Kick-off: magnetic drawing board for children from three years

Our toy customers want an unpowered board on which a child draws, prints shapes, wipes the picture and starts again. It is used indoors, on a table, lap or floor, and carried from room to room. We plan 200,000 a year at a factory cost of no more than 3.50 euros.

What it must do:
- Drawing area at least 150 x 100 mm.
- One pen for lines, and two different shapes to print, each at least 20 mm across.
- One hand movement clears the whole picture, with no more than 5 N.
- Pen and shapes store on the board, stay there when it is turned over, and come out with less than 20 N. The pen must not get lost, yet must reach the whole drawing area.
- A child carries it in one hand. The grip takes four fingers: 75 mm wide and 16 mm high throughout. It bears 50 N.

Limits:
- Packed size 340 x 260 x 36 mm; mass up to 400 g, everything included.
- A child leans on the drawing surface with 20 N.
- Anything fixed to the board that a child can grip stands a 90 N pull. Moving parts stand a 60 N shove at the ends of their travel.
- A 5 mm finger must not enter any opening in the face in which something moves.
- EN 71-1 to -3 apply, including the rules on magnets.

The magnetic panel is bought sealed, in any rectangle we order. It is 2 mm thick, with a welded rim 2 mm wide and 0.5 mm thick. The rim is the only seal and must not carry the load of a hand.

We are a plastics moulder. Our tools open in a straight line, without sliding cores, and we can trim a gate only at an outside edge or tip.

The designer's answer:

**What the brief comes down to**

Three things share one thin body: a panel whose rim can't carry a hand, a magnet that sweeps close behind it, and loose tools at its sides. The hard loads are 50 N on the grip, 90 N on whatever moves the eraser, 60 N at its stops and 20 N on the panel. Cost and the 400 g limit push towards few, thin mouldings.

**Leaving the back open**

A closed box would hide the works. But a rear cover of some 57,000 mm² in 1.5 mm ABS weighs about 90 g, and the board without it already comes to 358 g. That breaks the mass limit and adds a large mould. So one frame has the eraser tray, track, pen trough and stamp pockets sunk into it, and its outer skirt stands on the table. A front bezel adds the window and the handle. Ribs 4 mm high stiffen the back of the tray.

**Which way the eraser travels**

An eraser moving up and down needs a magnet longer than the picture is wide, over 150 mm even at the smallest drawing area. Moving sideways, it needs little more than 100 mm. I choose sideways, with a knob below the picture. The window is 172 x 112 mm and the magnet strip 117 x 8 x 2 mm, cut from flexible ferrite sheet, which suits the cost target.

The stroke is 191 mm. At each end the strip's inner edge is 95.5 − 4 = 91.5 mm from the middle, 5.5 mm outside the window. The panel is 217 x 138 mm, so its border hides the parked arm.

**Wiping without a jam**

The arm is driven from one end, and its far tip is 145 mm from the knob. Two shoes on the knob's stem, over a length of 36 mm, run in the bezel's slot with 0.25 mm of play. With stem and foot clamped together by a screw, the arm can skew by 0.25/36, or 0.4 degrees, which is 1 mm at its tip. The finger pushes in line with the guide, so only the arm's light drag twists it.

The strip runs 0.3 to 0.7 mm behind the panel. A low dome at each end of the arm touches only the panel's border and keeps the magnet off the drawing area, unless someone leans on it. The slot is 4.8 mm wide and keeps out the 5 mm finger.

A 90 N pull on the knob presses the slider's foot against two rails, 5.8 mm apart between centres, on the bezel. As a simple beam the foot sees 90 × 5.8 / 4 = 130 N·mm on a section modulus of about 7 mm³, or 18 MPa. ABS yields near 40. At the stops, 60 N on an 11 mm² face gives 5.5 MPa on average; with draft on both sides, its back edge meets first.

**Holding a panel by its cells**

The cells, not the rim, must carry a hand. They lap the frame's ledge by 2.8 mm at the sides and 2.6 mm at the bottom, and a rail in the tray carries the top edge. The bottom ledge is a bar between tray and track, so the slider steps round behind it. A rib on the bezel presses the rim down by only 0.04 mm.

A backing sheet would stand in the eraser's way. The panel is free in the middle instead, and under a heavy hand lands on five runners after 4.1 mm.

**A dark line from a magnet that can't come loose**

A bare ferrite tip is brittle and would rely on glue. I put a round steel nib in front and the magnet behind it. Much of the field leaks away along the nib, so the magnet is neodymium, 5 x 5 mm, with about three times the remanence of ferrite. I estimate 160 mT at the point and 45 mT at the back of the panel.

Such a disc is dangerous if swallowed: about (4.4 kG)² × 19.6 mm² gives a flux index near 380, against 50 allowed for a loose magnet. It therefore sits in a closed chamber behind the nib's 5 mm head, which can't pass the 3.1 mm hole. The barrel's two like halves are welded by ultrasound; screws or snaps could be opened.

**Tools that stay put**

A pocket alone wouldn't stop the pen getting lost, so it hangs on a cord. From the trough to the end of an upright pen at the window's far corner is about 275 mm; I tie the cord at about 290, under even the 300 mm that EN 71-1 sets for children below three.

The pen lies in two saddles behind four lips that hold it by 0.4 mm. The stamps snap behind lips of 0.5 mm. The stamps' spring tongues bend by 1.5 × 1.8 × 0.5 / 10.7² = 1.2%, which ABS takes repeatedly. The backs of their lips lie only 25 degrees from the pull, so that a child can get the stamps out.

A warning on the pack won't keep a younger brother or sister from choking on a stamp, and a round one with a 28 mm sole would drop into the 31.7 mm small-parts cylinder. The round sole is therefore 32.4 mm across. The triangle's least height between its corners' centres is 18.7 mm, and with the rounding it measures 18.7 + 2 × 6.8 = 32.3 mm at its narrowest. Neither goes in, whichever way it is turned. Their pockets make the board 310 mm wide.

**Carrying it**

The handle is an arch in the bezel, open at the back and 24 mm deep. Its opening is 16 mm high and, with its round ends, 75 + 16 = 91 mm wide; ends only 14 mm high would be 2 mm too low for the outer fingers. With 50 N in the middle, the arch sees 50 × 91 / 4 = 1140 N·mm on a section modulus of about 300 mm³ at its thinnest, above the finger scallops, or under 4 MPa. If the two upper screws take all of it, each 17 mm boss sees 25 N at its tip, about 23 MPa standing alone. A rib 14 mm long from boss to arch brings that below 9 MPa.

**Moulds that open straight**

At 200,000 a year all plastic pieces are injection moulded in ABS. It is stiff, glues and welds well, and bends enough for the snaps; polypropylene is softer and hard to glue. Main walls are 1.8 mm with 1 degree of draft, ribs 1 to 1.5 mm.

Each storage lip has a window in the back through which the mould's steel forms it, so no side core is needed. Gates sit on the frame's rim, in places on the bezel that the frame hides, and at the stamps' tips. Those of slider, knob and barrel have yet to be placed, likewise at an outside edge or tip. The nib is cold-headed from wire, tumbled and nickel plated. Magnet sheets are die-cut. Panel, disc magnet, cord and screws are bought.

**Putting it together**

1. Glue the magnet sheets into slider and stamps.
2. Lay nib, magnet and knotted cord in one half of the barrel, and weld on the other.
3. Tilt the slider and feed its foot under the bar into the track.
4. Lay in the panel, snap on the bezel and drive five 2.6 x 8 screws from behind.
5. With the eraser at its left stop, seen from behind, fit the knob and drive its screw through a 5.5 mm hole in the track.
6. Knot the cord behind the trough, and clip in pen and stamps.

**Against the brief**

- Drawing area: met, 172 x 112 mm.
- Printed shapes: met; the magnets are a 29.1 mm disc and a 30.9 x 32.3 mm triangle. The line's darkness is to be tested on the bought panel.
- One movement clears all: met by geometry; the strip passes the window on every side. How cleanly it wipes is to be tested, as is the force, which should be under 1 N.
- Storage: estimates are 10 to 15 N to pull a tool out; to be tested, as is holding upside down.
- Pen's reach and cord: met if tied at 290 mm; to be checked on samples.
- Grip: met; the opening is at least 16 mm high over a width of 91 − 16 = 75 mm, and up to 21 mm in the middle.
- 50 N carrying load: arch and bosses hold by the sums above; the frame's lugs under the two upper screws are to be tested.
- Size and mass: met by the board with its tools stored, 310 x 229 x 32 mm and 358 g; the pack is still to be designed, and has only 42 g left if the 400 g include it.
- 20 N on the panel: to be tested, and with it whether the rim stays unloaded under the bezel's rib when the panel sags.
- 90 N pull: the foot holds by calculation. At the stroke's ends the bezel relies on a snap hook nearby, so the whole path is to be tested, as are the cord and the handle, which a child can grip too.
- 60 N at the stops: the stop's face sees 5.5 MPa on average; its back edge and the knob's keys and stem are to be tested.
- 5 mm finger: the slot is 4.8 mm wide as moulded. That is a thin margin on a long slot, so whether a pushing finger spreads it is to be tested.
- EN 71: to be tested, above all the pen's weld. The stamps don't count as small parts: the narrower sole measures 32.3 mm, against the cylinder's 31.7 mm. Their magnets would fit it if they came off, the disc being only 29.1 mm across, so their glue is to be tested too.
- 3.50 euros: not costed. The open back, the short ferrite strip and moulds without side cores serve it.
- 200,000 a year: the processes suit it, but cavities, cycle times and assembly time are still to be worked out.

Trade-offs I accept: the eraser has no brake and slides if the board is tipped sideways by some 20 degrees. Ribs, the openings behind the lips and the knob's slot have only 0.6 degrees of draft, which wears the mould's shut-offs. Some inside corners stay sharp, and the web behind the eraser's magnet is 1.4 mm.

design.py (build123d, millimetres) builds the pieces and their assembly, and ends with product, the parts list, where each made piece names the folder of its shop programs. Its other words: bodies: what moves as one, the first standing still; joins: how the copies of a body hold; joints: a tree, each at 0 in the pose drawn; stops: copies that meet at the end of a range; cables: drawn only; order: each copy with the way it comes from, and how far; show: about six seconds of the product at work; in_place: wound, tied or threaded where it sits; yearly: how many are made in a year; spec: the ratings, loads, sizes and flows of such a product; turn: leaves its place by turning; aside: pushed off its place meanwhile.

FILE: design.py
"""Magnetic drawing board: frame, bezel with handle, screen, sliding eraser, pen and two stamps."""
import math
from functools import cache

from build123d import *


# The board's own axes, seen from behind: X right and Y up from the rib ring, Z from the deck's front face to the back.
wall, rib, thin, play = 1.8, 1.5, 1.2, 0.3
slope, rib_slope, skirt_slope = 1, 0.6, 1                    # draft angles

# Levels along Z
depth = 22                                                   # rim of the skirt and of the handle
ledge = 6                                                    # floor of the bezel's recess, on which the screen lies
tray_back, rib_top = 15, 19
bezel_front = -2
plateau, tray_floor = ledge + wall, tray_back - wall

# Outline of the frame and of the bezel's recess: apex and radius of each arc
crown_y, crown_r = 107.5, 350
flank_x, flank_y, flank_r = 155, 15, 385
instep_y, instep_r = -109, 620
shoulder_r, heel_r = 21, 23
edge_r, soft_r = 2.4, 0.8                                    # rounds on the front edges
waist_x, waist_y, waist_r = 111.5, 19.5, 260
chin_y, chin_r, mouth_w, mouth_r, tip_r = -109.5, 340, 112, 3, 5
notch_x, notch_angle, lug_x, lug_top = 91.5, 34, 84, 87      # opening for the handle, and the lugs in it

# Eraser tray, its ribs, the screw bar and the track
tray_w, tray_top, tray_bottom = 211, 72.5, -61
border_w, border_h, ring_d, ray_y, rail_w, rail_ramp = 180, 118, 28.5, 53, 205, 11
bar_y, bar_top, bar_bottom, bar_rib_h = -69, -61.4, -73, 0.8
bar_pads, bar_pad_d, bar_centre_d = (-79, -25, 25, 79), 4, 6.5
track_w, track_top, track_step, track_low_w, track_bottom = 220, -73.5, -79.5, 209, -86
stroke, tab_w, knob_y, access_d = 191, 15, -80, 5.5

# Seats of the ejector pins on the back: pairs by level (right half), single ones, and pads on the pen trough
ejector_d, ejector_sunk = 5.5, 0.1
ejectors = {plateau: [(110, 31), (110.5, -21), (127.5, -77), (51, -103), (10, -99)],
            tray_back: [(96, 53), (97, 5), (95, -53), (87, -80), (34, -80), (8.5, 65), (60, 65), (84.5, 41), (84.5, -8), (71, -54.5), (10, -54.5),
                        (10, 17), (24, 5), (24, -8), (10, -19)]}
lone_ejectors, trough_pads = [(0, 0, tray_back), (0, knob_y, tray_back), (145.5, 52, wall), (138.5, -36, wall)], (47, 0.5, -16.5, -43)

# Screws: 2.6 x 8 thread-forming
screw_d, screw_l, head_d, head_h = 2.6, 8, 4.9, 2.2
pilot_d, clear_d, boss_d, collar_d, collar_bore = 2.1, 2.9, 5.4, 7.6, 5.4
lug_screws = [(-89, 82.5), (89, 82.5)]
ledge_screws = [(-14.5, bar_y), (14.5, bar_y), (0, -96)]
# The knob's screw: ST2.2 x 9.5 pan head
small_d, small_l, small_head_d, small_head_h, small_pilot_d, small_clear_d = 2.2, 9.5, 4.2, 1.8, 1.8, 2.4

# The bezel's snap hooks, at the recess's lower wall, and the frame's guards round them
hook_angle, hook_w, guard_w, guard_l, guard_gap, guard_top = 20.2, 10, 18.5, 9.7, 12.5, 14.5
hook_root, barb_z, barb, sill_in, sill_out = 0.8, 11.5, 0.7, 0.2, -1.4

# Pen trough and stamp pockets: inside sizes at the deck
trough_x, trough_w, trough_end, trough_floor = -130.5, 14, -50, 15.5
head_y, head_r, head_floor = 62, 9, 17
bowl_y, bowl_r, bowl_floor = 16.5, 13.4, 18.5
pen_lips = (54.5, -7)
pen_window = (4.5, 1.2, 4.5)                                 # inward, outward, width
pocket_floor, pocket_edge_r = 18.7, 0.4
# Both soles are over 31.7 across in every direction, so that neither stamp fits the small-parts cylinder
round_at, round_r, round_catches = (132, -8), 16.7, (132, -48)
triangle_at, triangle_rise, triangle_r, triangle_catch = (131.8, 27), 22, 7.3, 7.5
triangle_base = 20.6
stamp_window, slit = (2.5, 2.8, 5.8), 1.4
stamp_root, stamp_hold, pen_hold = 3.5, 0.5, 0.4             # root of the stamps' spring tongues, and each lip's hold
release_angle = 25                                           # the back of each stamp's lip, from the way of the pull
tongue_root, tongue_t, tongue_tip_t, trough_wall_end = 1.4, 1.5, 0.95, 12.4   # the pen's tapered tongues, and the wall's end behind them
saddles, saddle_play = (50, -2.5), 0.1                       # they carry the pen and keep it from overbending a tongue

# Handle
grip_w, grip_h, grip_y, cusp_r = 91, 16, 86, 4
scallops = [(8.3, 86.3, 12.7), (22.5, 84.7, 12.2)]           # centre and radius, right half
boss_rib_l, end_wall_l, end_wall_at = 14.2, 20, (notch_x + 0.5, tray_top + 4)
grip_ribs = [((-32, 95), (-34, 106.7)), ((0, 97.8), (0, 108.3)), ((37, 95), (40, 106))]

# Screen, window and the knob's slot, which is under 5 wide to keep fingers out (ASTM F963 4.18)
screen_w, screen_h, screen_y, screen_t, screen_rim, screen_rim_t, rim_squeeze = 217, 138, 3, 2, 2, 0.5, 0.04
window_w, window_h, window_r, window_slope = 172, 112, 8, 20
fence_l, fence_h, slot_w, keeper_t = 9, 1.5, 4.8, 1
# In the tray: a rail under the top edge of the screen's cells, and runners for the eraser's arm, on which a screen that is leant on lands
seat_y, runners, runner_top = 67.3, range(-35, 62, 24), 10.1

# Slider, its magnet and the knob
plate_t, tab_t, cross_t, foot_w, foot_gap, float_gap = 2, 1.5, 3, 13.5, 0.5, 0.2
foot_front, foot_back, screw_seat = 9.2, 12, 11
arm_w, arm_l, arm_gap, skid_h, skid_r = 12, 125, 0.4, 0.2, 3
strip_w, strip_l, strip_t, strip_sunk, glue_gap = 8, 117, 2, 0.1, 0.15
knob_w, knob_h, knob_t, guide_l, guide_play = 44, 17, 7, 36, 0.25
key_x, key_l, key_t, key_lead = 4.5, 2, 1.4, 0.4

# Pen and stamps
pen_tip, pen_l, pen_d, shank_d, pen_nose_d, pen_wall, pen_end_r = -45, 106.5, 11, 8.5, 6.5, 1.5, 3
pen_cone, pen_grip_end, shank_start, seam_t, seam_h, seam_play = 15, 25, 33, 0.5, 0.6, 0.05
ridge_w, ridge_h, ridge_angle = 0.4, 0.3, 60                 # energy director on the pen's tongue
nib_d, nib_l, nib_out, nib_r, nib_head_d, nib_head_h, core_d, core_l = 3, 9.2, 3, 1.2, 5, 1.2, 5, 5   # the core is the pen's magnet
stamp_play, sheet_t, sheet_sunk, stamp_grip_d, stamp_grip_h = 0.5, 1.5, 1.4, 12, 21
cord_d, cord_hole, knot_d, cord_loop = 1.8, 2.2, 4.8, -40

pen_z = trough_floor - pen_d / 2
sole, stamp_top = pocket_floor - sheet_t + sheet_sunk, pocket_floor - sheet_t - wall
slider_back, arm_front, arm_back, strip_y = tray_floor - float_gap, ledge + arm_gap, runner_top - float_gap, screen_y - knob_y
knob_root, shoe_end = bezel_front - play - knob_t + wall, ledge - 0.7
ON = (Align.CENTER, Align.CENTER, Align.MIN)


def level(z):
    return Plane.XY.offset(z)


def lean(height, angle=slope):
    return height * math.tan(math.radians(angle))


def band(width, y0, y1):
    """A rectangle across the middle line."""
    return Pos(0, (y0 + y1) / 2) * Face.make_rect(width, y1 - y0)


def disc(x, y, r):
    return Pos(x, y) * Rot(Z=-90) * Face(Wire.make_circle(r))


def prism(outline, z0, z1, angle=slope, end_r=0):
    """A drafted extrusion: it has the outline at z0, and narrows toward z1, where end_r rounds its edge."""
    with BuildPart() as part:
        with BuildSketch(level(z0)):
            add(outline)
        extrude(amount=z1 - z0)
        draft(faces() - faces().filter_by(Axis.Z), level(z0), math.copysign(angle, z1 - z0))
        if end_r:
            fillet(faces().sort_by(Axis.Z, reverse=z1 < z0)[-1].edges(), end_r)
    return part.part


def web(a, b, z0, z1, thick=rib):
    """A drafted rib from point a to point b."""
    run = Vector(b) - Vector(a)
    return prism(Pos(Vector(a) + run / 2) * Rot(Z=math.degrees(math.atan2(run.Y, run.X))) * Face.make_rect(run.length, thick), z0, z1, rib_slope)


def pilot(x, y, z0, z1, d=pilot_d):
    """A cored hole for a screw, with its mouth at z0."""
    return prism(disc(x, y, d / 2), z0, z1, rib_slope)


def rounded(x, y, width, height, r, grow=0):
    with BuildSketch() as sketch, Locations((x, y)):
        RectangleRounded(width + 2 * grow, height + 2 * grow, r + grow)
    return sketch.sketch


# ---------------------------------------------------------------- outlines; grow moves each edge outward

def rim_outline(grow=0, rise=0):
    with BuildSketch() as sketch:
        add(disc(0, crown_y - crown_r, crown_r + grow + rise))
        for side in (-1, 1):
            add(disc(side * (flank_x - flank_r), flank_y, flank_r + grow), mode=Mode.INTERSECT)
        add(disc(0, instep_y - instep_r, instep_r - grow), mode=Mode.SUBTRACT)
        fillet(vertices().group_by(Axis.Y)[0], heel_r + grow)
        fillet(vertices().group_by(Axis.Y)[-1], shoulder_r + grow)
    return sketch.sketch


def recess_outline(grow=0):
    """The bezel's seat; it runs out through the skirt at the top and between the lobes."""
    with BuildSketch() as sketch:
        add(disc(0, chin_y + chin_r, chin_r + grow))
        add(band(mouth_w + 2 * grow, -120, 0))
        add(band(2 * flank_x, -120, 120), mode=Mode.INTERSECT)
        for side in (-1, 1):
            add(disc(side * (waist_x + waist_r), waist_y, waist_r - grow), mode=Mode.SUBTRACT)
        fillet(vertices().group_by(Axis.Y)[2], tip_r + grow)
        fillet(vertices().group_by(Axis.Y)[1], mouth_r - grow)
    return sketch.sketch


def notch_outline(grow=0):
    with BuildSketch() as sketch:
        far = notch_x + lean(50, notch_angle)
        Polygon((-notch_x, tray_top), (notch_x, tray_top), (far, tray_top + 50), (-far, tray_top + 50), align=None)
        if grow:
            offset(amount=grow, kind=Kind.INTERSECTION)
    return sketch.sketch


def track_outline(grow, top):
    with BuildSketch() as sketch:
        add(band(track_w + 2 * grow, track_step - grow, top))
        add(band(track_low_w + 2 * grow, track_bottom - grow, top))
    return sketch.sketch


def round_outline(grow=0):
    return disc(0, 0, round_r + grow)


def triangle_outline(grow=0):
    with BuildSketch() as sketch:
        Polygon((-triangle_base / 2, 0), (triangle_base / 2, 0), (0, triangle_rise), align=None)
        offset(amount=triangle_r + grow)
    return sketch.sketch


def grip_outline(grow=0):
    """The hand opening with its finger scallops."""
    with BuildSketch() as sketch:
        add([disc(side * x, y, r + grow) for x, y, r in scallops for side in (-1, 1)])
        add(band(grip_w, grip_y, crown_y), mode=Mode.INTERSECT)
        with Locations((0, grip_y)):
            SlotOverall(grip_w + 2 * grow, grip_h + 2 * grow)
        fillet([v for v in vertices() if v.Y > grip_y and abs(v.X) < (grip_w - grip_h) / 2 - 1], cusp_r - grow)
    return sketch.sketch


def bezel_outline(grow=0):
    with BuildSketch() as sketch:
        add(rim_outline(grow, rise=wall + play))
        add(recess_outline(grow - play), mode=Mode.INTERSECT)
        fillet(vertices().group_by(Axis.Y)[-1], tip_r + grow)
        fillet(vertices().group_by(Axis.Y)[0], mouth_r + grow)
    return sketch.sketch


# ---------------------------------------------------------------- frame

# Each catch stands on its pocket's wall, with its X pointing outward.
stamp_catches = [*(Pos(round_at) * Rot(Z=a) * Pos(round_r, 0) for a in round_catches),
                 Pos(triangle_at) * Pos(0, triangle_rise + triangle_r) * Rot(Z=90),
                 *(Pos(triangle_at) * Pos(x, -triangle_r) * Rot(Z=-90) for x in (-triangle_catch, triangle_catch))]
pen_catches = [Pos(trough_x, y) * Rot(Z=a) * Pos(trough_w / 2, 0) for y in pen_lips for a in (0, 180)]
stamp_lip_z, pen_lip_z = stamp_top - lean(stamp_hold, 90 - release_angle) - 0.1, pen_z - math.sqrt(pen_hold * (shank_d - pen_hold))
shank_x = (shank_d - trough_w) / 2                           # the pen's side, from its catch
# Each hook's place lies on the recess's wall, with its Y pointing inward.
hooks = [Pos(0, chin_y + chin_r) * Rot(Z=side * hook_angle) * Pos(0, -chin_r) for side in (-1, 1)]


def pockets(grow):
    """Pen trough with head and finger bowl, and the stamp pockets: their inside, or with grow their outside."""
    with BuildSketch() as trough, Locations((trough_x, (head_y + trough_end) / 2)):
        SlotOverall(head_y - trough_end + 2 * grow, trough_w + 2 * grow, rotation=90)
    with BuildPart() as part:
        add(prism(trough.sketch, 0, trough_floor + grow, end_r=trough_w / 2 - 0.6 + grow))
        for y, r, floor in ((head_y, head_r, head_floor), (bowl_y, bowl_r, bowl_floor)):
            add(prism(disc(trough_x, y, r + grow), 0, floor + grow, end_r=r - 1.5 + grow))
        for at, outline in ((round_at, round_outline), (triangle_at, triangle_outline)):
            add(Pos(at) * prism(outline(grow), 0, pocket_floor + grow, end_r=pocket_edge_r + grow / 2))
    return part.part


@cache
def frame_blank():
    """The frame's outer body, with all that is sunk into it from the front."""
    with BuildPart() as part:
        add(prism(rim_outline(), depth, 0, skirt_slope, edge_r))
        add(pockets(0), mode=Mode.SUBTRACT)
        fillet(faces().sort_by(Axis.Z)[0].inner_wires().edges(), soft_r)
        add([prism(recess_outline(), 0, ledge),
             prism(notch_outline(), 0, depth),
             prism(band(tray_w - 2 * wall, bar_top, tray_top - wall), ledge, tray_floor),
             prism(track_outline(-wall, bar_bottom), ledge, tray_floor)], mode=Mode.SUBTRACT)
    return part.part


def window(sizes, z):
    """The way of the core from the back to a lip."""
    inward, outward, width = sizes
    return prism(Pos((outward - inward) / 2, 0) * Face.make_rect(outward + inward, width), depth, z, rib_slope)


def stamp_opening():
    """The window behind a lip, and the slits that free the wall under it as a spring tongue."""
    with BuildSketch() as slits, Locations([(wall / 2, side * (stamp_window[2] - slit) / 2) for side in (-1, 1)]):
        Rectangle(wall + 2 * slit, slit)
    return window(stamp_window, stamp_lip_z) + [prism(face, depth, stamp_root, rib_slope) for face in slits.faces()]


def pen_opening():
    """The window behind a lip, and the gap into which its tongue springs."""
    with BuildPart() as part:
        with BuildSketch(Plane.XZ):
            Polygon((-trough_w, depth), (-trough_w, pen_lip_z), (shank_x + 0.5, pen_lip_z), (shank_x + 1, tongue_root), (0, tongue_root),
                    (lean(trough_wall_end), trough_wall_end), (wall, trough_wall_end), (wall, depth), align=None)
        extrude(amount=trough_w, both=True)
        add(window(pen_window, 0), mode=Mode.INTERSECT)
    return part.part


@cache
def frame_windows():
    with BuildPart() as part:
        with Locations(stamp_catches):
            add(stamp_opening())
        with Locations(pen_catches):
            add(pen_opening())
    return part.part


def stamp_lip():
    """A barb with a long lead-in and a shallow back, so that a child pulls the stamp out again"""
    reach, z = stamp_play + stamp_hold, stamp_lip_z
    top = z + lean(reach, 90 - release_angle)
    with BuildPart() as part:
        with BuildSketch(Plane.XZ):
            Polygon((0.6, z - 4), (thin, z), (thin, top), (0, top), (-reach, z), align=None)
        extrude(amount=stamp_window[2] / 2 - slit, both=True)
    return part.part


def pen_tongue():
    """A tapered spring tongue that hangs from the deck into the trough and ends in a lip"""
    lip, knee, root, z = shank_x - pen_hold, shank_x + 0.2, shank_x + 0.35, pen_lip_z
    with BuildPart() as part:
        with BuildSketch(Plane.XZ):
            Polygon((wall, 0), (wall, tongue_root), (root + tongue_t, tongue_root), (knee + tongue_tip_t, z + 0.6), (knee, z + 0.6), (lip, z),
                    (knee, z - 2), (root, 0), align=None)
            fillet(vertices().group_by(Axis.Y)[1].sort_by(Axis.X)[0], 0.4)
            fillet(vertices().group_by(Axis.Y)[0].sort_by(Axis.X)[0], soft_r)
        extrude(amount=trough_w, both=True)
        add(window(pen_window, 0), mode=Mode.INTERSECT)
    return part.part


def pen_saddles():
    """A rib across the trough beside each pair of tongues, with a flared notch for the pen's shank"""
    r, z = shank_d / 2 + saddle_play, pen_z - saddle_play
    with BuildPart() as part:
        add([web((trough_x - trough_w, y), (trough_x + trough_w, y), trough_floor + wall, soft_r, rib) for y in saddles])
        add(pockets(wall / 2), mode=Mode.INTERSECT)
        with BuildSketch(Plane.XZ.shift_origin((trough_x, 0, 0))):
            with BuildLine():
                RadiusArc((0, z + r), (r, z), r)
                Polyline((r, z), (r + lean(z - 3), 3), (trough_w / 2, 0), (0, 0), (0, z + r))
            make_face()
            mirror(about=Plane.YZ)
        extrude(amount=crown_y, both=True, mode=Mode.SUBTRACT)
    return part.part


def tray_ribs():
    x, y, top = border_w / 2, border_h / 2, tray_top - wall / 2
    lines = [*(((u, -y), (u, top)) for u in (-x, 0, x)), *(((-x, v), (x, -v)) for v in (-ray_y, 0, ray_y)),
             *(((-tray_w / 2, v), (tray_w / 2, v)) for v in (-y, y))]
    with BuildPart() as part:
        add([web(a, b, tray_back, rib_top) for a, b in lines])
        add(prism(disc(0, 0, ring_d / 2), tray_back, rib_top, rib_slope))
        add(prism(disc(0, 0, ring_d / 2 - rib), rib_top, tray_back, rib_slope), mode=Mode.SUBTRACT)
        with BuildSketch(Plane.XZ):                          # the two long ribs run out in curves
            with BuildLine():
                start, end = (rail_w / 2 - rail_ramp, rib_top), (rail_w / 2, tray_back)
                TangentArc(start, end, tangent=(1, 0))
                Polyline(end, (rail_w, tray_back), (rail_w, rib_top), start)
            make_face()
            mirror(about=Plane.YZ)
        extrude(amount=border_h, both=True, mode=Mode.SUBTRACT)
    return part.part


def hook_guard():
    """A C-shaped wall that shields a hook; across its opening lies the sill on which the barb catches."""
    with BuildSketch() as channel:
        add(band(guard_w, sill_out, sill_out + guard_l))
        add(band(guard_w - 2 * rib, sill_in, sill_out + guard_l - rib), mode=Mode.SUBTRACT)
    with BuildPart() as part:
        add(prism(channel.sketch, plateau, guard_top, rib_slope))
        add(prism(band(guard_gap, -guard_l, rib), guard_top, barb_z - 0.2), mode=Mode.SUBTRACT)
    return part.part


def make_frame():
    with BuildPart() as room:                                # inside the skirt, less the backs of all that is sunk in
        add(prism(rim_outline(-wall), depth, wall, skirt_slope, edge_r - wall))
        add([prism(recess_outline(wall), 0, plateau),
             prism(notch_outline(wall), 0, rib_top),
             prism(notch_outline(wall) & band(tray_w + 20, lug_top + 1, crown_y), rib_top, depth),
             prism(band(tray_w, tray_bottom, tray_top), plateau, tray_back),
             prism(track_outline(0, track_top), plateau, tray_back),
             pockets(wall)], mode=Mode.SUBTRACT)
    with BuildPart() as frame:
        add(frame_blank())
        add(room.part, mode=Mode.SUBTRACT)
        add(tray_ribs())
        x = (tray_w - wall) / 2
        add([web((-x, y), (x, y), tray_floor, runner_top, thin) for y in runners] + [web((-x, seat_y), (x, seat_y), tray_floor, ledge)])
        with BuildSketch(level(rib_top)):                    # lugs for the handle's screws
            add(notch_outline())
            add(band(tray_w, tray_top, lug_top), mode=Mode.INTERSECT)
            Rectangle(2 * lug_x, 4 * lug_top, mode=Mode.SUBTRACT)
        extrude(amount=-wall)
        with BuildSketch(level(plateau)), Locations((0, bar_y)):   # rib and pads on the bar
            Rectangle(track_w, thin)
            Circle(bar_centre_d / 2)
            with Locations([(x, 0) for x in bar_pads]):
                Circle(bar_pad_d / 2)
        extrude(amount=bar_rib_h)
        with Locations([(*xy, plateau) for xy in ledge_screws] + [(*xy, rib_top) for xy in lug_screws]):
            Cone(collar_d / 2, collar_d / 2 - 0.1, head_h, align=ON)
            Cone(collar_bore / 2, collar_bore / 2 + 0.1, head_h, align=ON, mode=Mode.SUBTRACT)
            Hole(clear_d / 2, wall)
        with Locations(hooks):
            add(hook_guard())
            add(prism(band(guard_gap, sill_in, guard_l / 2), plateau, ledge), mode=Mode.SUBTRACT)
        with BuildSketch(level(ledge)), Locations((0, screen_y)):  # corners that locate the screen
            Rectangle(screen_w + 2 * (play + thin), screen_h + 2 * (play + thin))
            Rectangle(screen_w + 2 * play, screen_h + 2 * play, mode=Mode.SUBTRACT)
            Rectangle(screen_w - 2 * fence_l, 2 * screen_h, mode=Mode.SUBTRACT)
            Rectangle(2 * screen_w, screen_h - 2 * fence_l, mode=Mode.SUBTRACT)
        extrude(amount=-fence_h)
        add(frame_windows(), mode=Mode.SUBTRACT)
        with Locations(stamp_catches):
            add(stamp_lip())
        with Locations(pen_catches):
            add(pen_tongue())
        add(pen_saddles())
        with Locations((-stroke / 2, knob_y, tray_back)):    # the screwdriver's way to the knob's screw
            Hole(access_d / 2, wall)
        with Locations((trough_x, head_y, head_floor + wall)):
            Hole(cord_hole / 2, 2 * wall)
        with Locations([(side * x, y, z) for z, places in ejectors.items() for x, y in places for side in (-1, 1)] + lone_ejectors
                       + [(*xy, pocket_floor + wall) for xy in (round_at, (triangle_at[0], triangle_at[1] + triangle_rise / 3))]):
            Hole(ejector_d / 2, ejector_sunk)
        with Locations([(trough_x, y, trough_floor + wall / 2) for y in trough_pads] + [(trough_x, bowl_y, bowl_floor + wall / 2)]):
            Cylinder(ejector_d / 2, wall / 2 + ejector_sunk, align=ON)
    return frame.part


# ---------------------------------------------------------------- bezel

def bezel_openings(grow):
    """Hand opening, window and the knob's slot; with grow, the walls round them."""
    window_lip = ledge - screen_t - play
    with BuildPart() as part:
        add(prism(grip_outline(grow + lean(depth - bezel_front, skirt_slope)), bezel_front, depth, skirt_slope))
        flare = lean(window_lip - bezel_front, window_slope)
        add(prism(rounded(0, screen_y, window_w, window_h, window_r, grow + flare), bezel_front, window_lip, window_slope))
        add(prism(rounded(0, knob_y, stroke + guide_l + 2, slot_w, 1, grow), bezel_front, ledge - play, rib_slope))
    return part.part

@cache
def bezel_blank():
    """The bezel's outer body, at the handle's full depth."""
    with BuildPart() as part:
        add(prism(bezel_outline(), depth, bezel_front, skirt_slope))
        add(bezel_openings(0), mode=Mode.SUBTRACT)
        front = faces().sort_by(Axis.Z)[0]
        fillet(front.outer_wire().edges() + front.inner_wires().sort_by(Axis.Y)[-1].edges(), edge_r)
        fillet(faces().sort_by(Axis.Z)[0].inner_wires().sort_by(Axis.Y)[:2].edges(), soft_r)
    return part.part


def hook_zone(top):
    return prism(band(hook_w, -hook_w / 2, hook_w / 2), ledge, top)


def tall_zones():
    """Where the bezel stands back beyond the ledge: the handle, through the frame's notch, and the hooks' arms."""
    return [prism(notch_outline(-2 * play), ledge, depth), *(hook * hook_zone(barb_z) for hook in hooks)]

def hook_head():
    tip, heel = sill_in - barb, play + wall
    with BuildPart() as part:
        with BuildSketch(Plane.YZ):
            Polygon((tip, barb_z), (heel, barb_z), (heel - 0.1, guard_top), (heel - 1.1, guard_top), (tip + 0.02, barb_z + 0.5), align=None)
        extrude(amount=hook_w, both=True)
        add(hook_zone(guard_top), mode=Mode.INTERSECT)
    return part.part


def make_bezel():
    inside, under_lug = bezel_front + wall, rib_top - wall
    with BuildPart() as room:
        add(prism(bezel_outline(-wall), depth, inside, skirt_slope))
        add(bezel_openings(wall), mode=Mode.SUBTRACT)
        front = faces().sort_by(Axis.Z)[0]
        fillet(front.outer_wire().edges() + front.inner_wires().sort_by(Axis.Y)[-1].edges(), edge_r - wall)
    with BuildPart() as behind:
        with Locations((0, 0, ledge)):
            Box(4 * flank_x, 4 * crown_y, depth, align=ON)
        add(tall_zones(), mode=Mode.SUBTRACT)
    with BuildPart() as bezel:
        add(bezel_blank())
        add(room.part, mode=Mode.SUBTRACT)
        add(behind.part, mode=Mode.SUBTRACT)
        with Locations(hooks):                               # slits free each hook's arm from the wall
            add([prism(Pos(side * (hook_w + slit) / 2, 0) * band(slit, 0, 2 * wall), ledge, hook_root) for side in (-1, 1)], mode=Mode.SUBTRACT)
            add(hook_head())
        add([web(a, b, inside, depth - 1) for a, b in grip_ribs])
        for side, (x, y) in zip((-1, 1), lug_screws):        # a rib from each boss to the arch, and the arch's end walls
            add(web((x, y), (x, y + boss_rib_l), inside, under_lug - play))
            start = Vector(side * end_wall_at[0], end_wall_at[1])
            add(web(start, start + Vector(0, end_wall_l).rotate(Axis.Z, -side * notch_angle), inside, under_lug - play))
        for z, places in ((ledge, ledge_screws), (under_lug, lug_screws)):
            with Locations([(*xy, inside) for xy in places]):
                Cone(boss_d / 2 + lean(z - inside, rib_slope), boss_d / 2, z - inside, align=ON)
            add([pilot(x, y, z, inside - 0.6) for x, y in places], mode=Mode.SUBTRACT)
        with BuildSketch(mode=Mode.PRIVATE) as clamp:        # rib that presses the screen's rim onto the ledge
            add(rounded(0, screen_y, screen_w, screen_h, 3, -play))
            add(rounded(0, screen_y, screen_w, screen_h, 3, -play - thin), mode=Mode.SUBTRACT)
        add(prism(clamp.sketch, inside, ledge - screen_rim_t + rim_squeeze, rib_slope))
        x = track_low_w / 2 - wall - foot_gap                # a rail each side of the slot keeps the slider's foot down
        with Locations([(0, knob_y + side * (slot_w + keeper_t) / 2) for side in (-1, 1)]):
            add(web((-x, 0), (x, 0), ledge - play, foot_front - float_gap, keeper_t))
    return bezel.part


# ---------------------------------------------------------------- eraser; origin on the knob's axis

cross_y, arm_root = track_step + wall + foot_gap - knob_y, strip_y - arm_l / 2


def key_outline(side, grow=0):
    return Pos(side * key_x, 0) * Face.make_rect(key_l + 2 * grow, key_t + 2 * grow)


def slider_core():
    """What is set forward from the slider's back: the arm, to lie on the runners, and the foot with the flat seat of its screw."""
    return [prism(band(2 * arm_w, arm_root + plate_t, 2 * arm_l), slider_back, arm_back, 3),
            prism(band(foot_w + 2 * wall, -foot_w, cross_y), slider_back, foot_back, 3),
            prism(disc(0, 0, small_head_d / 2 + float_gap), foot_back, screw_seat)]


def make_slider():
    low, high, plate_front = track_top + foot_gap - knob_y, tray_bottom - foot_gap - knob_y, slider_back - plate_t
    half = knob_y - (track_bottom + wall + foot_gap)
    with BuildPart() as slider:
        add(prism(band(foot_w, -half, half), slider_back, foot_front))
        cross_w = track_w - 2 * wall - stroke - 2 * lean(slider_back - ledge)    # the cross bar meets the ends of the track
        add(prism(band(cross_w, cross_y, low - foot_gap), slider_back, slider_back - cross_t))
        add([prism(band(foot_w, y0, y1), slider_back, plate_front) for y0, y1 in ((half, low + wall), (high - wall, arm_root + plate_t))])
        add(prism(band(tab_w, low, high), slider_back, slider_back + tab_t))     # the tab, which steps round the bar
        add(prism(rounded(0, strip_y, arm_w, arm_l, 2), slider_back, arm_front, end_r=1))
        with BuildPart():                                    # domes that keep the arm off the drawing area; they run under the screen's border
            with Locations([(0, strip_y + side * (arm_l / 2 - 2.4), arm_front - skid_h + skid_r) for side in (-1, 1)]):
                Sphere(skid_r, rotation=(90, 0, 0))
            split(bisect_by=level(arm_front), keep=Keep.BOTTOM)
        add(slider_core(), mode=Mode.SUBTRACT)
        add(prism(rounded(0, strip_y, strip_w, strip_l, 1, glue_gap), arm_front, arm_front + strip_sunk + strip_t), mode=Mode.SUBTRACT)
        for side in (-1, 1):                                 # slots for the knob's keys, with a lead-in
            add([prism(key_outline(side, 0.05), foot_front, foot_back, rib_slope),
                 prism(key_outline(side, key_lead), foot_front, foot_front + key_lead, 45)], mode=Mode.SUBTRACT)
        Hole(small_clear_d / 2)
    return slider.part


def knob_cap(grow=0):
    with BuildSketch() as outline:
        SlotOverall(knob_w + 2 * grow, knob_h + 2 * grow)
    return prism(outline.sketch, bezel_front - play, bezel_front - play - knob_t - grow, 5, 4 + grow)


def make_knob():
    shoe, end = (slot_w - guide_play) / 2 + lean(bezel_front - knob_root, rib_slope), key_x + key_l / 2 + play
    with BuildPart() as knob:
        add(knob_cap())
        add(knob_cap(-wall), mode=Mode.SUBTRACT)
        add(prism(disc(0, 0, shoe), knob_root, foot_front, rib_slope))
        add(web((-guide_l / 2, 0), (guide_l / 2, 0), knob_root, shoe_end, wall))
        for side in (-1, 1):                                 # shoes that run in the bezel's slot, and keys into the foot
            x = side * (guide_l - rib) / 2
            add(web((x, -shoe), (x, shoe), knob_root, shoe_end))
            add(prism(key_outline(side), foot_front, foot_back - play, 4))
        add(web((-end, 0), (end, 0), shoe_end, foot_front))
        add(pilot(0, 0, foot_front, knob_root, small_pilot_d), mode=Mode.SUBTRACT)
    return knob.part


def make_strip_magnet():
    with BuildPart() as part:
        extrude(rounded(0, 0, strip_w, strip_l, 1), amount=strip_t)
    return part.part


# ---------------------------------------------------------------- pen; along Z from the barrel's nose

def pen_outline(grow=0):
    """One side of the pen: nose, grip, and a slim shank that leaves room for fingers in the bowl."""
    with BuildSketch() as sketch:
        Polygon((0, 0), (pen_nose_d / 2 + grow, 0), (pen_d / 2 + grow, pen_cone), (pen_d / 2 + grow, pen_grip_end), (shank_d / 2 + grow, shank_start),
                (shank_d / 2 + grow, pen_l + grow), (0, pen_l + grow), align=None)
        fillet(vertices().sort_by(Axis.Y)[2:5], 25)
        fillet(vertices().group_by(Axis.Y)[-1].sort_by(Axis.X)[-1], pen_end_r + grow)
        fillet(vertices().group_by(Axis.Y)[0].sort_by(Axis.X)[-1], soft_r)
    return sketch.sketch


def seam(grow=0):
    """The tongue along one edge of a half, or with grow the groove along the other."""
    with BuildSketch() as sketch:
        add(pen_outline(grow - (pen_wall - seam_t) / 2))
        add(pen_outline(-grow - (pen_wall + seam_t) / 2), mode=Mode.SUBTRACT)
        add(band(pen_d, pen_end_r - grow, pen_l - pen_end_r - 1 + grow), mode=Mode.INTERSECT)
    return sketch.sketch


def pen_hollow():
    """The nib's hole, the chamber that shuts nib and magnet in both ways, the room behind its back wall, and the cord's hole."""
    shoulder, end = nib_l - nib_out - nib_head_h, nib_l - nib_out + core_l + 0.1
    with BuildSketch() as sketch:
        add(pen_outline(-pen_wall))
        Polygon((0, 0), (pen_d, 0), (pen_d, end + wall + lean(pen_d)), (0, end + wall), align=None, mode=Mode.SUBTRACT)
        add([band(nib_d + 0.1, 0, shoulder), band(core_d + 0.2, shoulder, end), band(cord_hole, pen_l - pen_end_r, pen_l)])
        split(bisect_by=Plane.YZ)
    return sketch.sketch


def make_pen_barrel():
    """One of two like halves, as moulded. The ridge on its tongue melts on the floor of the other's groove and fills the play"""
    with BuildPart() as barrel:
        with BuildSketch(Plane.XZ):
            add(pen_outline())
            add(pen_hollow(), mode=Mode.SUBTRACT)
        revolve(axis=Axis.Z, revolution_arc=180)
        extrude(Plane.XZ * seam(), amount=seam_h, dir=(0, -1, 0))
        add(Plane.XZ * prism(seam((ridge_w - seam_t) / 2), seam_h, seam_h + ridge_h, ridge_angle / 2))
        extrude(Rot(Z=180) * Plane.XZ.location * seam(seam_play), amount=seam_h, dir=(0, 1, 0), mode=Mode.SUBTRACT)
    return barrel.part


def make_nib():
    """A smooth steel point that leads the magnet's field to the screen: about 160 mT at the tip, 45 at the panel's back"""
    with BuildPart() as nib:
        Cylinder(nib_d / 2, nib_l, align=ON)
        fillet(faces().sort_by(Axis.Z)[0].edges(), nib_r)
        with Locations((0, 0, nib_l - nib_head_h)):
            Cylinder(nib_head_d / 2, nib_head_h, align=ON)
        fillet(edges().filter_by(GeomType.CIRCLE).group_by(SortBy.RADIUS)[-1], 0.2)
    return nib.part


# ---------------------------------------------------------------- stamps

def stamp(outline, grip_at):
    """A sole with a rim that hides the magnet's edge, and a hollow grip."""
    with BuildPart() as part:
        add(prism(outline(-stamp_play), sole, stamp_top))
        add(prism(disc(0, grip_at, stamp_grip_d / 2), stamp_top, stamp_top - stamp_grip_h, 2, 4.5))
        fillet(faces().filter_by(Axis.Z).sort_by(Axis.Z)[1].inner_wires().edges(), 1)
        add(prism(outline(-stamp_play - rib), sole, sole - sheet_sunk), mode=Mode.SUBTRACT)
        add(prism(disc(0, grip_at, stamp_grip_d / 2 - wall), stamp_top + wall, stamp_top - stamp_grip_h + wall, 2, 4.5 - wall), mode=Mode.SUBTRACT)
    return part.part


def stamp_magnet(outline):
    with BuildPart() as part:
        extrude(outline(-stamp_play - rib - glue_gap), amount=sheet_t)
    return part.part


def make_round_stamp():
    return stamp(round_outline, 0)


def make_triangle_stamp():
    return stamp(triangle_outline, triangle_rise / 3)


def make_round_magnet():
    return stamp_magnet(round_outline)


def make_triangle_magnet():
    return stamp_magnet(triangle_outline)


# ---------------------------------------------------------------- bought

def make_screen():
    """Sealed panel: honeycomb cells with white oil and iron powder between two films, welded at the rim"""
    with BuildPart() as screen:
        extrude(Face.make_rect(screen_w, screen_h), amount=-screen_rim_t)
        extrude(rounded(0, 0, screen_w, screen_h, 4, -screen_rim), amount=-screen_t)
    return screen.part


def make_pen_magnet():
    with BuildPart() as magnet:
        Cylinder(core_d / 2, core_l, align=ON)
    return magnet.part


def make_screw(d=screw_d, length=screw_l, across=head_d, high=head_h):
    with BuildPart() as screw:
        Cylinder(across / 2, high, align=ON)
        fillet(faces().sort_by(Axis.Z)[-1].edges(), 0.4 * d)
        extrude(disc(0, 0, d / 2), amount=-length)
        with Locations((0, 0, high)):                        # cross recess
            Box(d, 0.7, high, mode=Mode.SUBTRACT)
            Box(0.7, d, high, mode=Mode.SUBTRACT)
    return screw.part


def make_knot():
    with BuildPart() as knot:
        Torus((knot_d - cord_d) / 2, cord_d / 2)
        with Locations(Pos(0, 0, cord_d / 2) * Rot(X=25)):
            Torus((knot_d - cord_d) / 2 - 0.3, cord_d / 2)
    return knot.part


# ---------------------------------------------------------------- assembly

board = Rot(X=90 - skirt_slope) * Pos(0, -rim_outline().bounding_box().min.Y, -depth)
eraser = board * Pos(stroke / 2, knob_y)
pen = board * Pos(trough_x, pen_tip, pen_z) * Rot(X=-90)


def at(x, y, z):
    """A point of the board, in the product's frame."""
    return list((board * Pos(x, y, z)).position)


def way(y, z, x=0):
    """A move on the board, in the product's frame."""
    return list((Rot(X=90 - skirt_slope) * Pos(x, y, z)).position)


if __name__ == "__main__":
    screw, knot, barrel = make_screw(), make_knot(), make_pen_barrel()
    assembly = Compound(children=[
        board * make_frame(),  # Frame-1
        board * make_bezel(),  # Bezel-1
        board * Pos(0, screen_y, ledge) * make_screen(),  # Screen-1
        *[board * Pos(x, y, rib_top) * screw for x, y in lug_screws],  # Screw
        *[board * Pos(x, y, plateau) * screw for x, y in ledge_screws],  # Screw
        eraser * make_slider(),  # Slider-1
        eraser * Pos(0, strip_y, arm_front + strip_sunk) * make_strip_magnet(),  # Strip magnet-1
        eraser * make_knob(),  # Knob-1
        eraser * Pos(0, 0, screw_seat) * make_screw(small_d, small_l, small_head_d, small_head_h),  # Knob screw-1
        *[pen * Rot(Z=a) * barrel for a in (90, 270)],  # Pen barrel
        pen * Pos(0, 0, -nib_out) * make_nib(),  # Nib-1
        pen * Pos(0, 0, nib_l - nib_out) * make_pen_magnet(),  # Pen magnet-1
        board * Pos(trough_x, head_y, head_floor + wall + cord_d / 2) * knot,  # Cord knot-1
        pen * Pos(0, 0, pen_l - pen_wall - cord_d / 2 - 0.1) * Rot(X=180) * knot,  # Cord knot-2
        board * Pos(round_at) * make_round_stamp(),  # Round stamp-1
        board * Pos(*round_at, pocket_floor - sheet_t) * make_round_magnet(),  # Round magnet-1
        board * Pos(triangle_at) * make_triangle_stamp(),  # Triangle stamp-1
        board * Pos(*triangle_at, pocket_floor - sheet_t) * make_triangle_magnet(),  # Triangle magnet-1
    ])

front, back, up, right = way(0, -1), way(0, 1), way(1, 0), way(0, 0, 1)
# The cord from its loose end, as places beside the trough's axis and directions.
# Past the knot it loops before the deck to the pen: long enough for the window's far corner, and under the 300 of EN 71-1
cord = [(-9, 73, depth - 1, 1, -1.2, 0), (-1.5, head_y + 2, depth - 0.5, 1, -1.2, 0), (0, head_y, head_floor + wall, 0, 0, -1),
        (-2, 67, pen_z, 0, 0.3, -1), (-4, 66, -2, -0.5, -0.5, -1), (-8, 20, -3, 0, -1, 0), (-6, cord_loop, -3, 0, -1, 0), (2, cord_loop - 15, -3, 1, 0, 0),
        (10, cord_loop, -3, 0, 1, 0), (8, 20, -3, 0, 1, 0), (3, 66, -2, -0.5, 0.5, 1),
        (0, pen_tip + pen_l + 1, pen_z, 0, -1, 0), (0, pen_tip + pen_l - pen_wall - 1, pen_z, 0, -1, 0)]
# With the eraser at its left stop, the keys find their slots and the hole in the track lies over the knob's screw.
at_left_stop = {name: [stroke, 0, 0] for name in ("Frame-1", "Screen-1", "Bezel-1", *(f"Screw-{n}" for n in range(1, 6)))}
red, green, ferrite = "#e0342a plastic", "#4caf3c plastic", "#35302e rubber"
product = {
    "name": "Magnetic drawing board",
    "yearly": 200000,
    "pieces": {
        "Frame": {"folder": "frame", "material": "ABS", "finish": "#ff9412 plastic"},
        "Bezel": {"folder": "bezel", "material": "ABS", "finish": "#ffd81e plastic"},
        "Slider": {"folder": "slider", "material": "ABS", "finish": "#ffa81e plastic"},
        "Knob": {"folder": "knob", "material": "ABS", "finish": red},
        "Pen barrel": {"folder": "pen_barrel", "material": "ABS", "finish": green},
        "Nib": {"folder": "nib", "material": "cold-heading steel C10C", "finish": "nickel"},
        "Round stamp": {"folder": "round_stamp", "material": "ABS", "finish": red},
        "Triangle stamp": {"folder": "triangle_stamp", "material": "ABS", "finish": red},
        # The strip has two poles across its face and gives about 70 mT; the stamps' sheet has narrow stripes of poles.
        "Strip magnet": {"folder": "strip_magnet", "material": "rubber NBR", "finish": ferrite},
        "Round magnet": {"folder": "round_magnet", "material": "rubber NBR", "finish": ferrite},
        "Triangle magnet": {"folder": "triangle_magnet", "material": "rubber NBR", "finish": ferrite},
        "Screen": {"bought": "magnetic drawing panel 217 x 138 x 2, sealed", "material": "PET", "finish": "#e4e4de plastic", "grams": 60},
        # The pen's magnet is shut in the welded barrel, behind the nib's head, where a child can't get at it (EN 71-1 4.23)
        "Pen magnet": {"bought": "neodymium disc magnet 5 x 5, N35, magnetised along", "material": "neodymium magnet", "finish": "nickel", "grams": 0.75},
        "Cord knot": {"bought": "braided polyester cord 1.8, knotted", "material": "fabric", "finish": "white plastic", "grams": 0.3},
        "Screw": {"bought": "TAPPING 2.6x8"},
        "Knob screw": {"bought": "TAPPING 2.2x9.5"},
    },
    "bodies": {"board": ["Frame-1"], "eraser": ["Slider-1", "Strip magnet-1", "Knob-1", "Knob screw-1"]},
    "joins": [["Strip magnet-1", "Slider-1", "glue"], ["Round magnet-1", "Round stamp-1", "glue"], ["Triangle magnet-1", "Triangle stamp-1", "glue"],
              ["Pen barrel-2", "Pen barrel-1", "weld"],      # ultrasonic, along both tongues, until the seam is shut
              ["Bezel-1", "Frame-1", "snap"],
              # Pen and stamps are only stored behind their lips: a hand pulls them out to draw
              *([name, "Frame-1", "snap"] for name in ("Pen barrel-1", "Pen barrel-2", "Round stamp-1", "Triangle stamp-1"))],
    # The eraser runs free in its level slot, with no brake.
    "joints": [{"name": "erase", "type": "slide", "on": "board", "moves": "eraser", "at": at(stroke / 2, knob_y, ledge / 2), "axis": [-1, 0, 0], "range": [0, stroke]}],
    "stops": [{"joint": "erase", "at": end, "between": ["Slider-1", "Frame-1"]} for end in (0, stroke)],
    "cables": [{"d": cord_d, "finish": "white plastic", "through": [["board", at(trough_x + x, y, z), way(dy, dz, dx)] for x, y, z, dx, dy, dz in cord]}],
    "order": [
        {"put": ["Frame-1"]},
        {"group": "wiper", "steps": [{"put": ["Slider-1"]}, {"put": ["Strip magnet-1"], "from": front, "travel": 10}]},
        # Tilted, the slider's foot is fed from the tray under the bar into the track.
        {"put": ["@wiper"], "turn": {"at": at(0, knob_y, screw_seat), "axis": [1, 0, 0], "angle": -9},
         "path": [way(0, 0, -35), way(6.5, 0.45), way(5.5, -0.9), way(11.5, -0.4), way(0, -30)]},
        {"put": ["Screen-1"], "from": front, "travel": 20},
        {"put": ["Bezel-1"], "from": front, "travel": 40},
        {"put": [f"Screw-{n}" for n in range(1, 6)], "from": back, "travel": 30},
        {"put": ["Knob-1"], "from": front, "travel": 25, "aside": at_left_stop},
        {"put": ["Knob screw-1"], "from": back, "travel": 25, "aside": at_left_stop},
        {"group": "pen", "steps": [{"put": ["Pen barrel-1"]}, *({"put": [name], "from": right, "travel": 10} for name in ("Nib-1", "Pen magnet-1")),
                                   {"put": ["Cord knot-2"], "in_place": "tied"}, {"put": ["Pen barrel-2"], "from": right, "travel": 10}]},
        {"put": ["Cord knot-1"], "in_place": "tied"},
        {"put": ["@pen"], "from": front, "travel": 25},
        *(step for shape in ("Round", "Triangle") for step in (
            {"group": shape, "steps": [{"put": [f"{shape} stamp-1"]}, {"put": [f"{shape} magnet-1"], "from": back, "travel": 10}]},
            {"put": [f"@{shape}"], "from": front, "travel": 25})),
    ],
    "show": [{"move": {"erase": stroke}, "seconds": 2.5}, {"move": {"erase": 0}, "seconds": 2.5}],
    "spec": {"size": [310, 32, 229], "grams": 358,
             "work": [{"drive": "erase", "by": "finger", "out": "erase", "travel": stroke, "newtons": 1}],
             "loads": [{"on": "Bezel-1", "newtons": 50, "way": up, "at": at(0, sum(scallops[0][1:]), depth / 2)},
                       {"on": "Knob-1", "newtons": 90, "way": front, "at": at(stroke / 2, knob_y, knob_root)}, {"joint": "erase", "newtons": 60},
                       {"on": "Screen-1", "newtons": 20, "way": back, "at": at(0, screen_y, ledge - screen_t)}]},
}
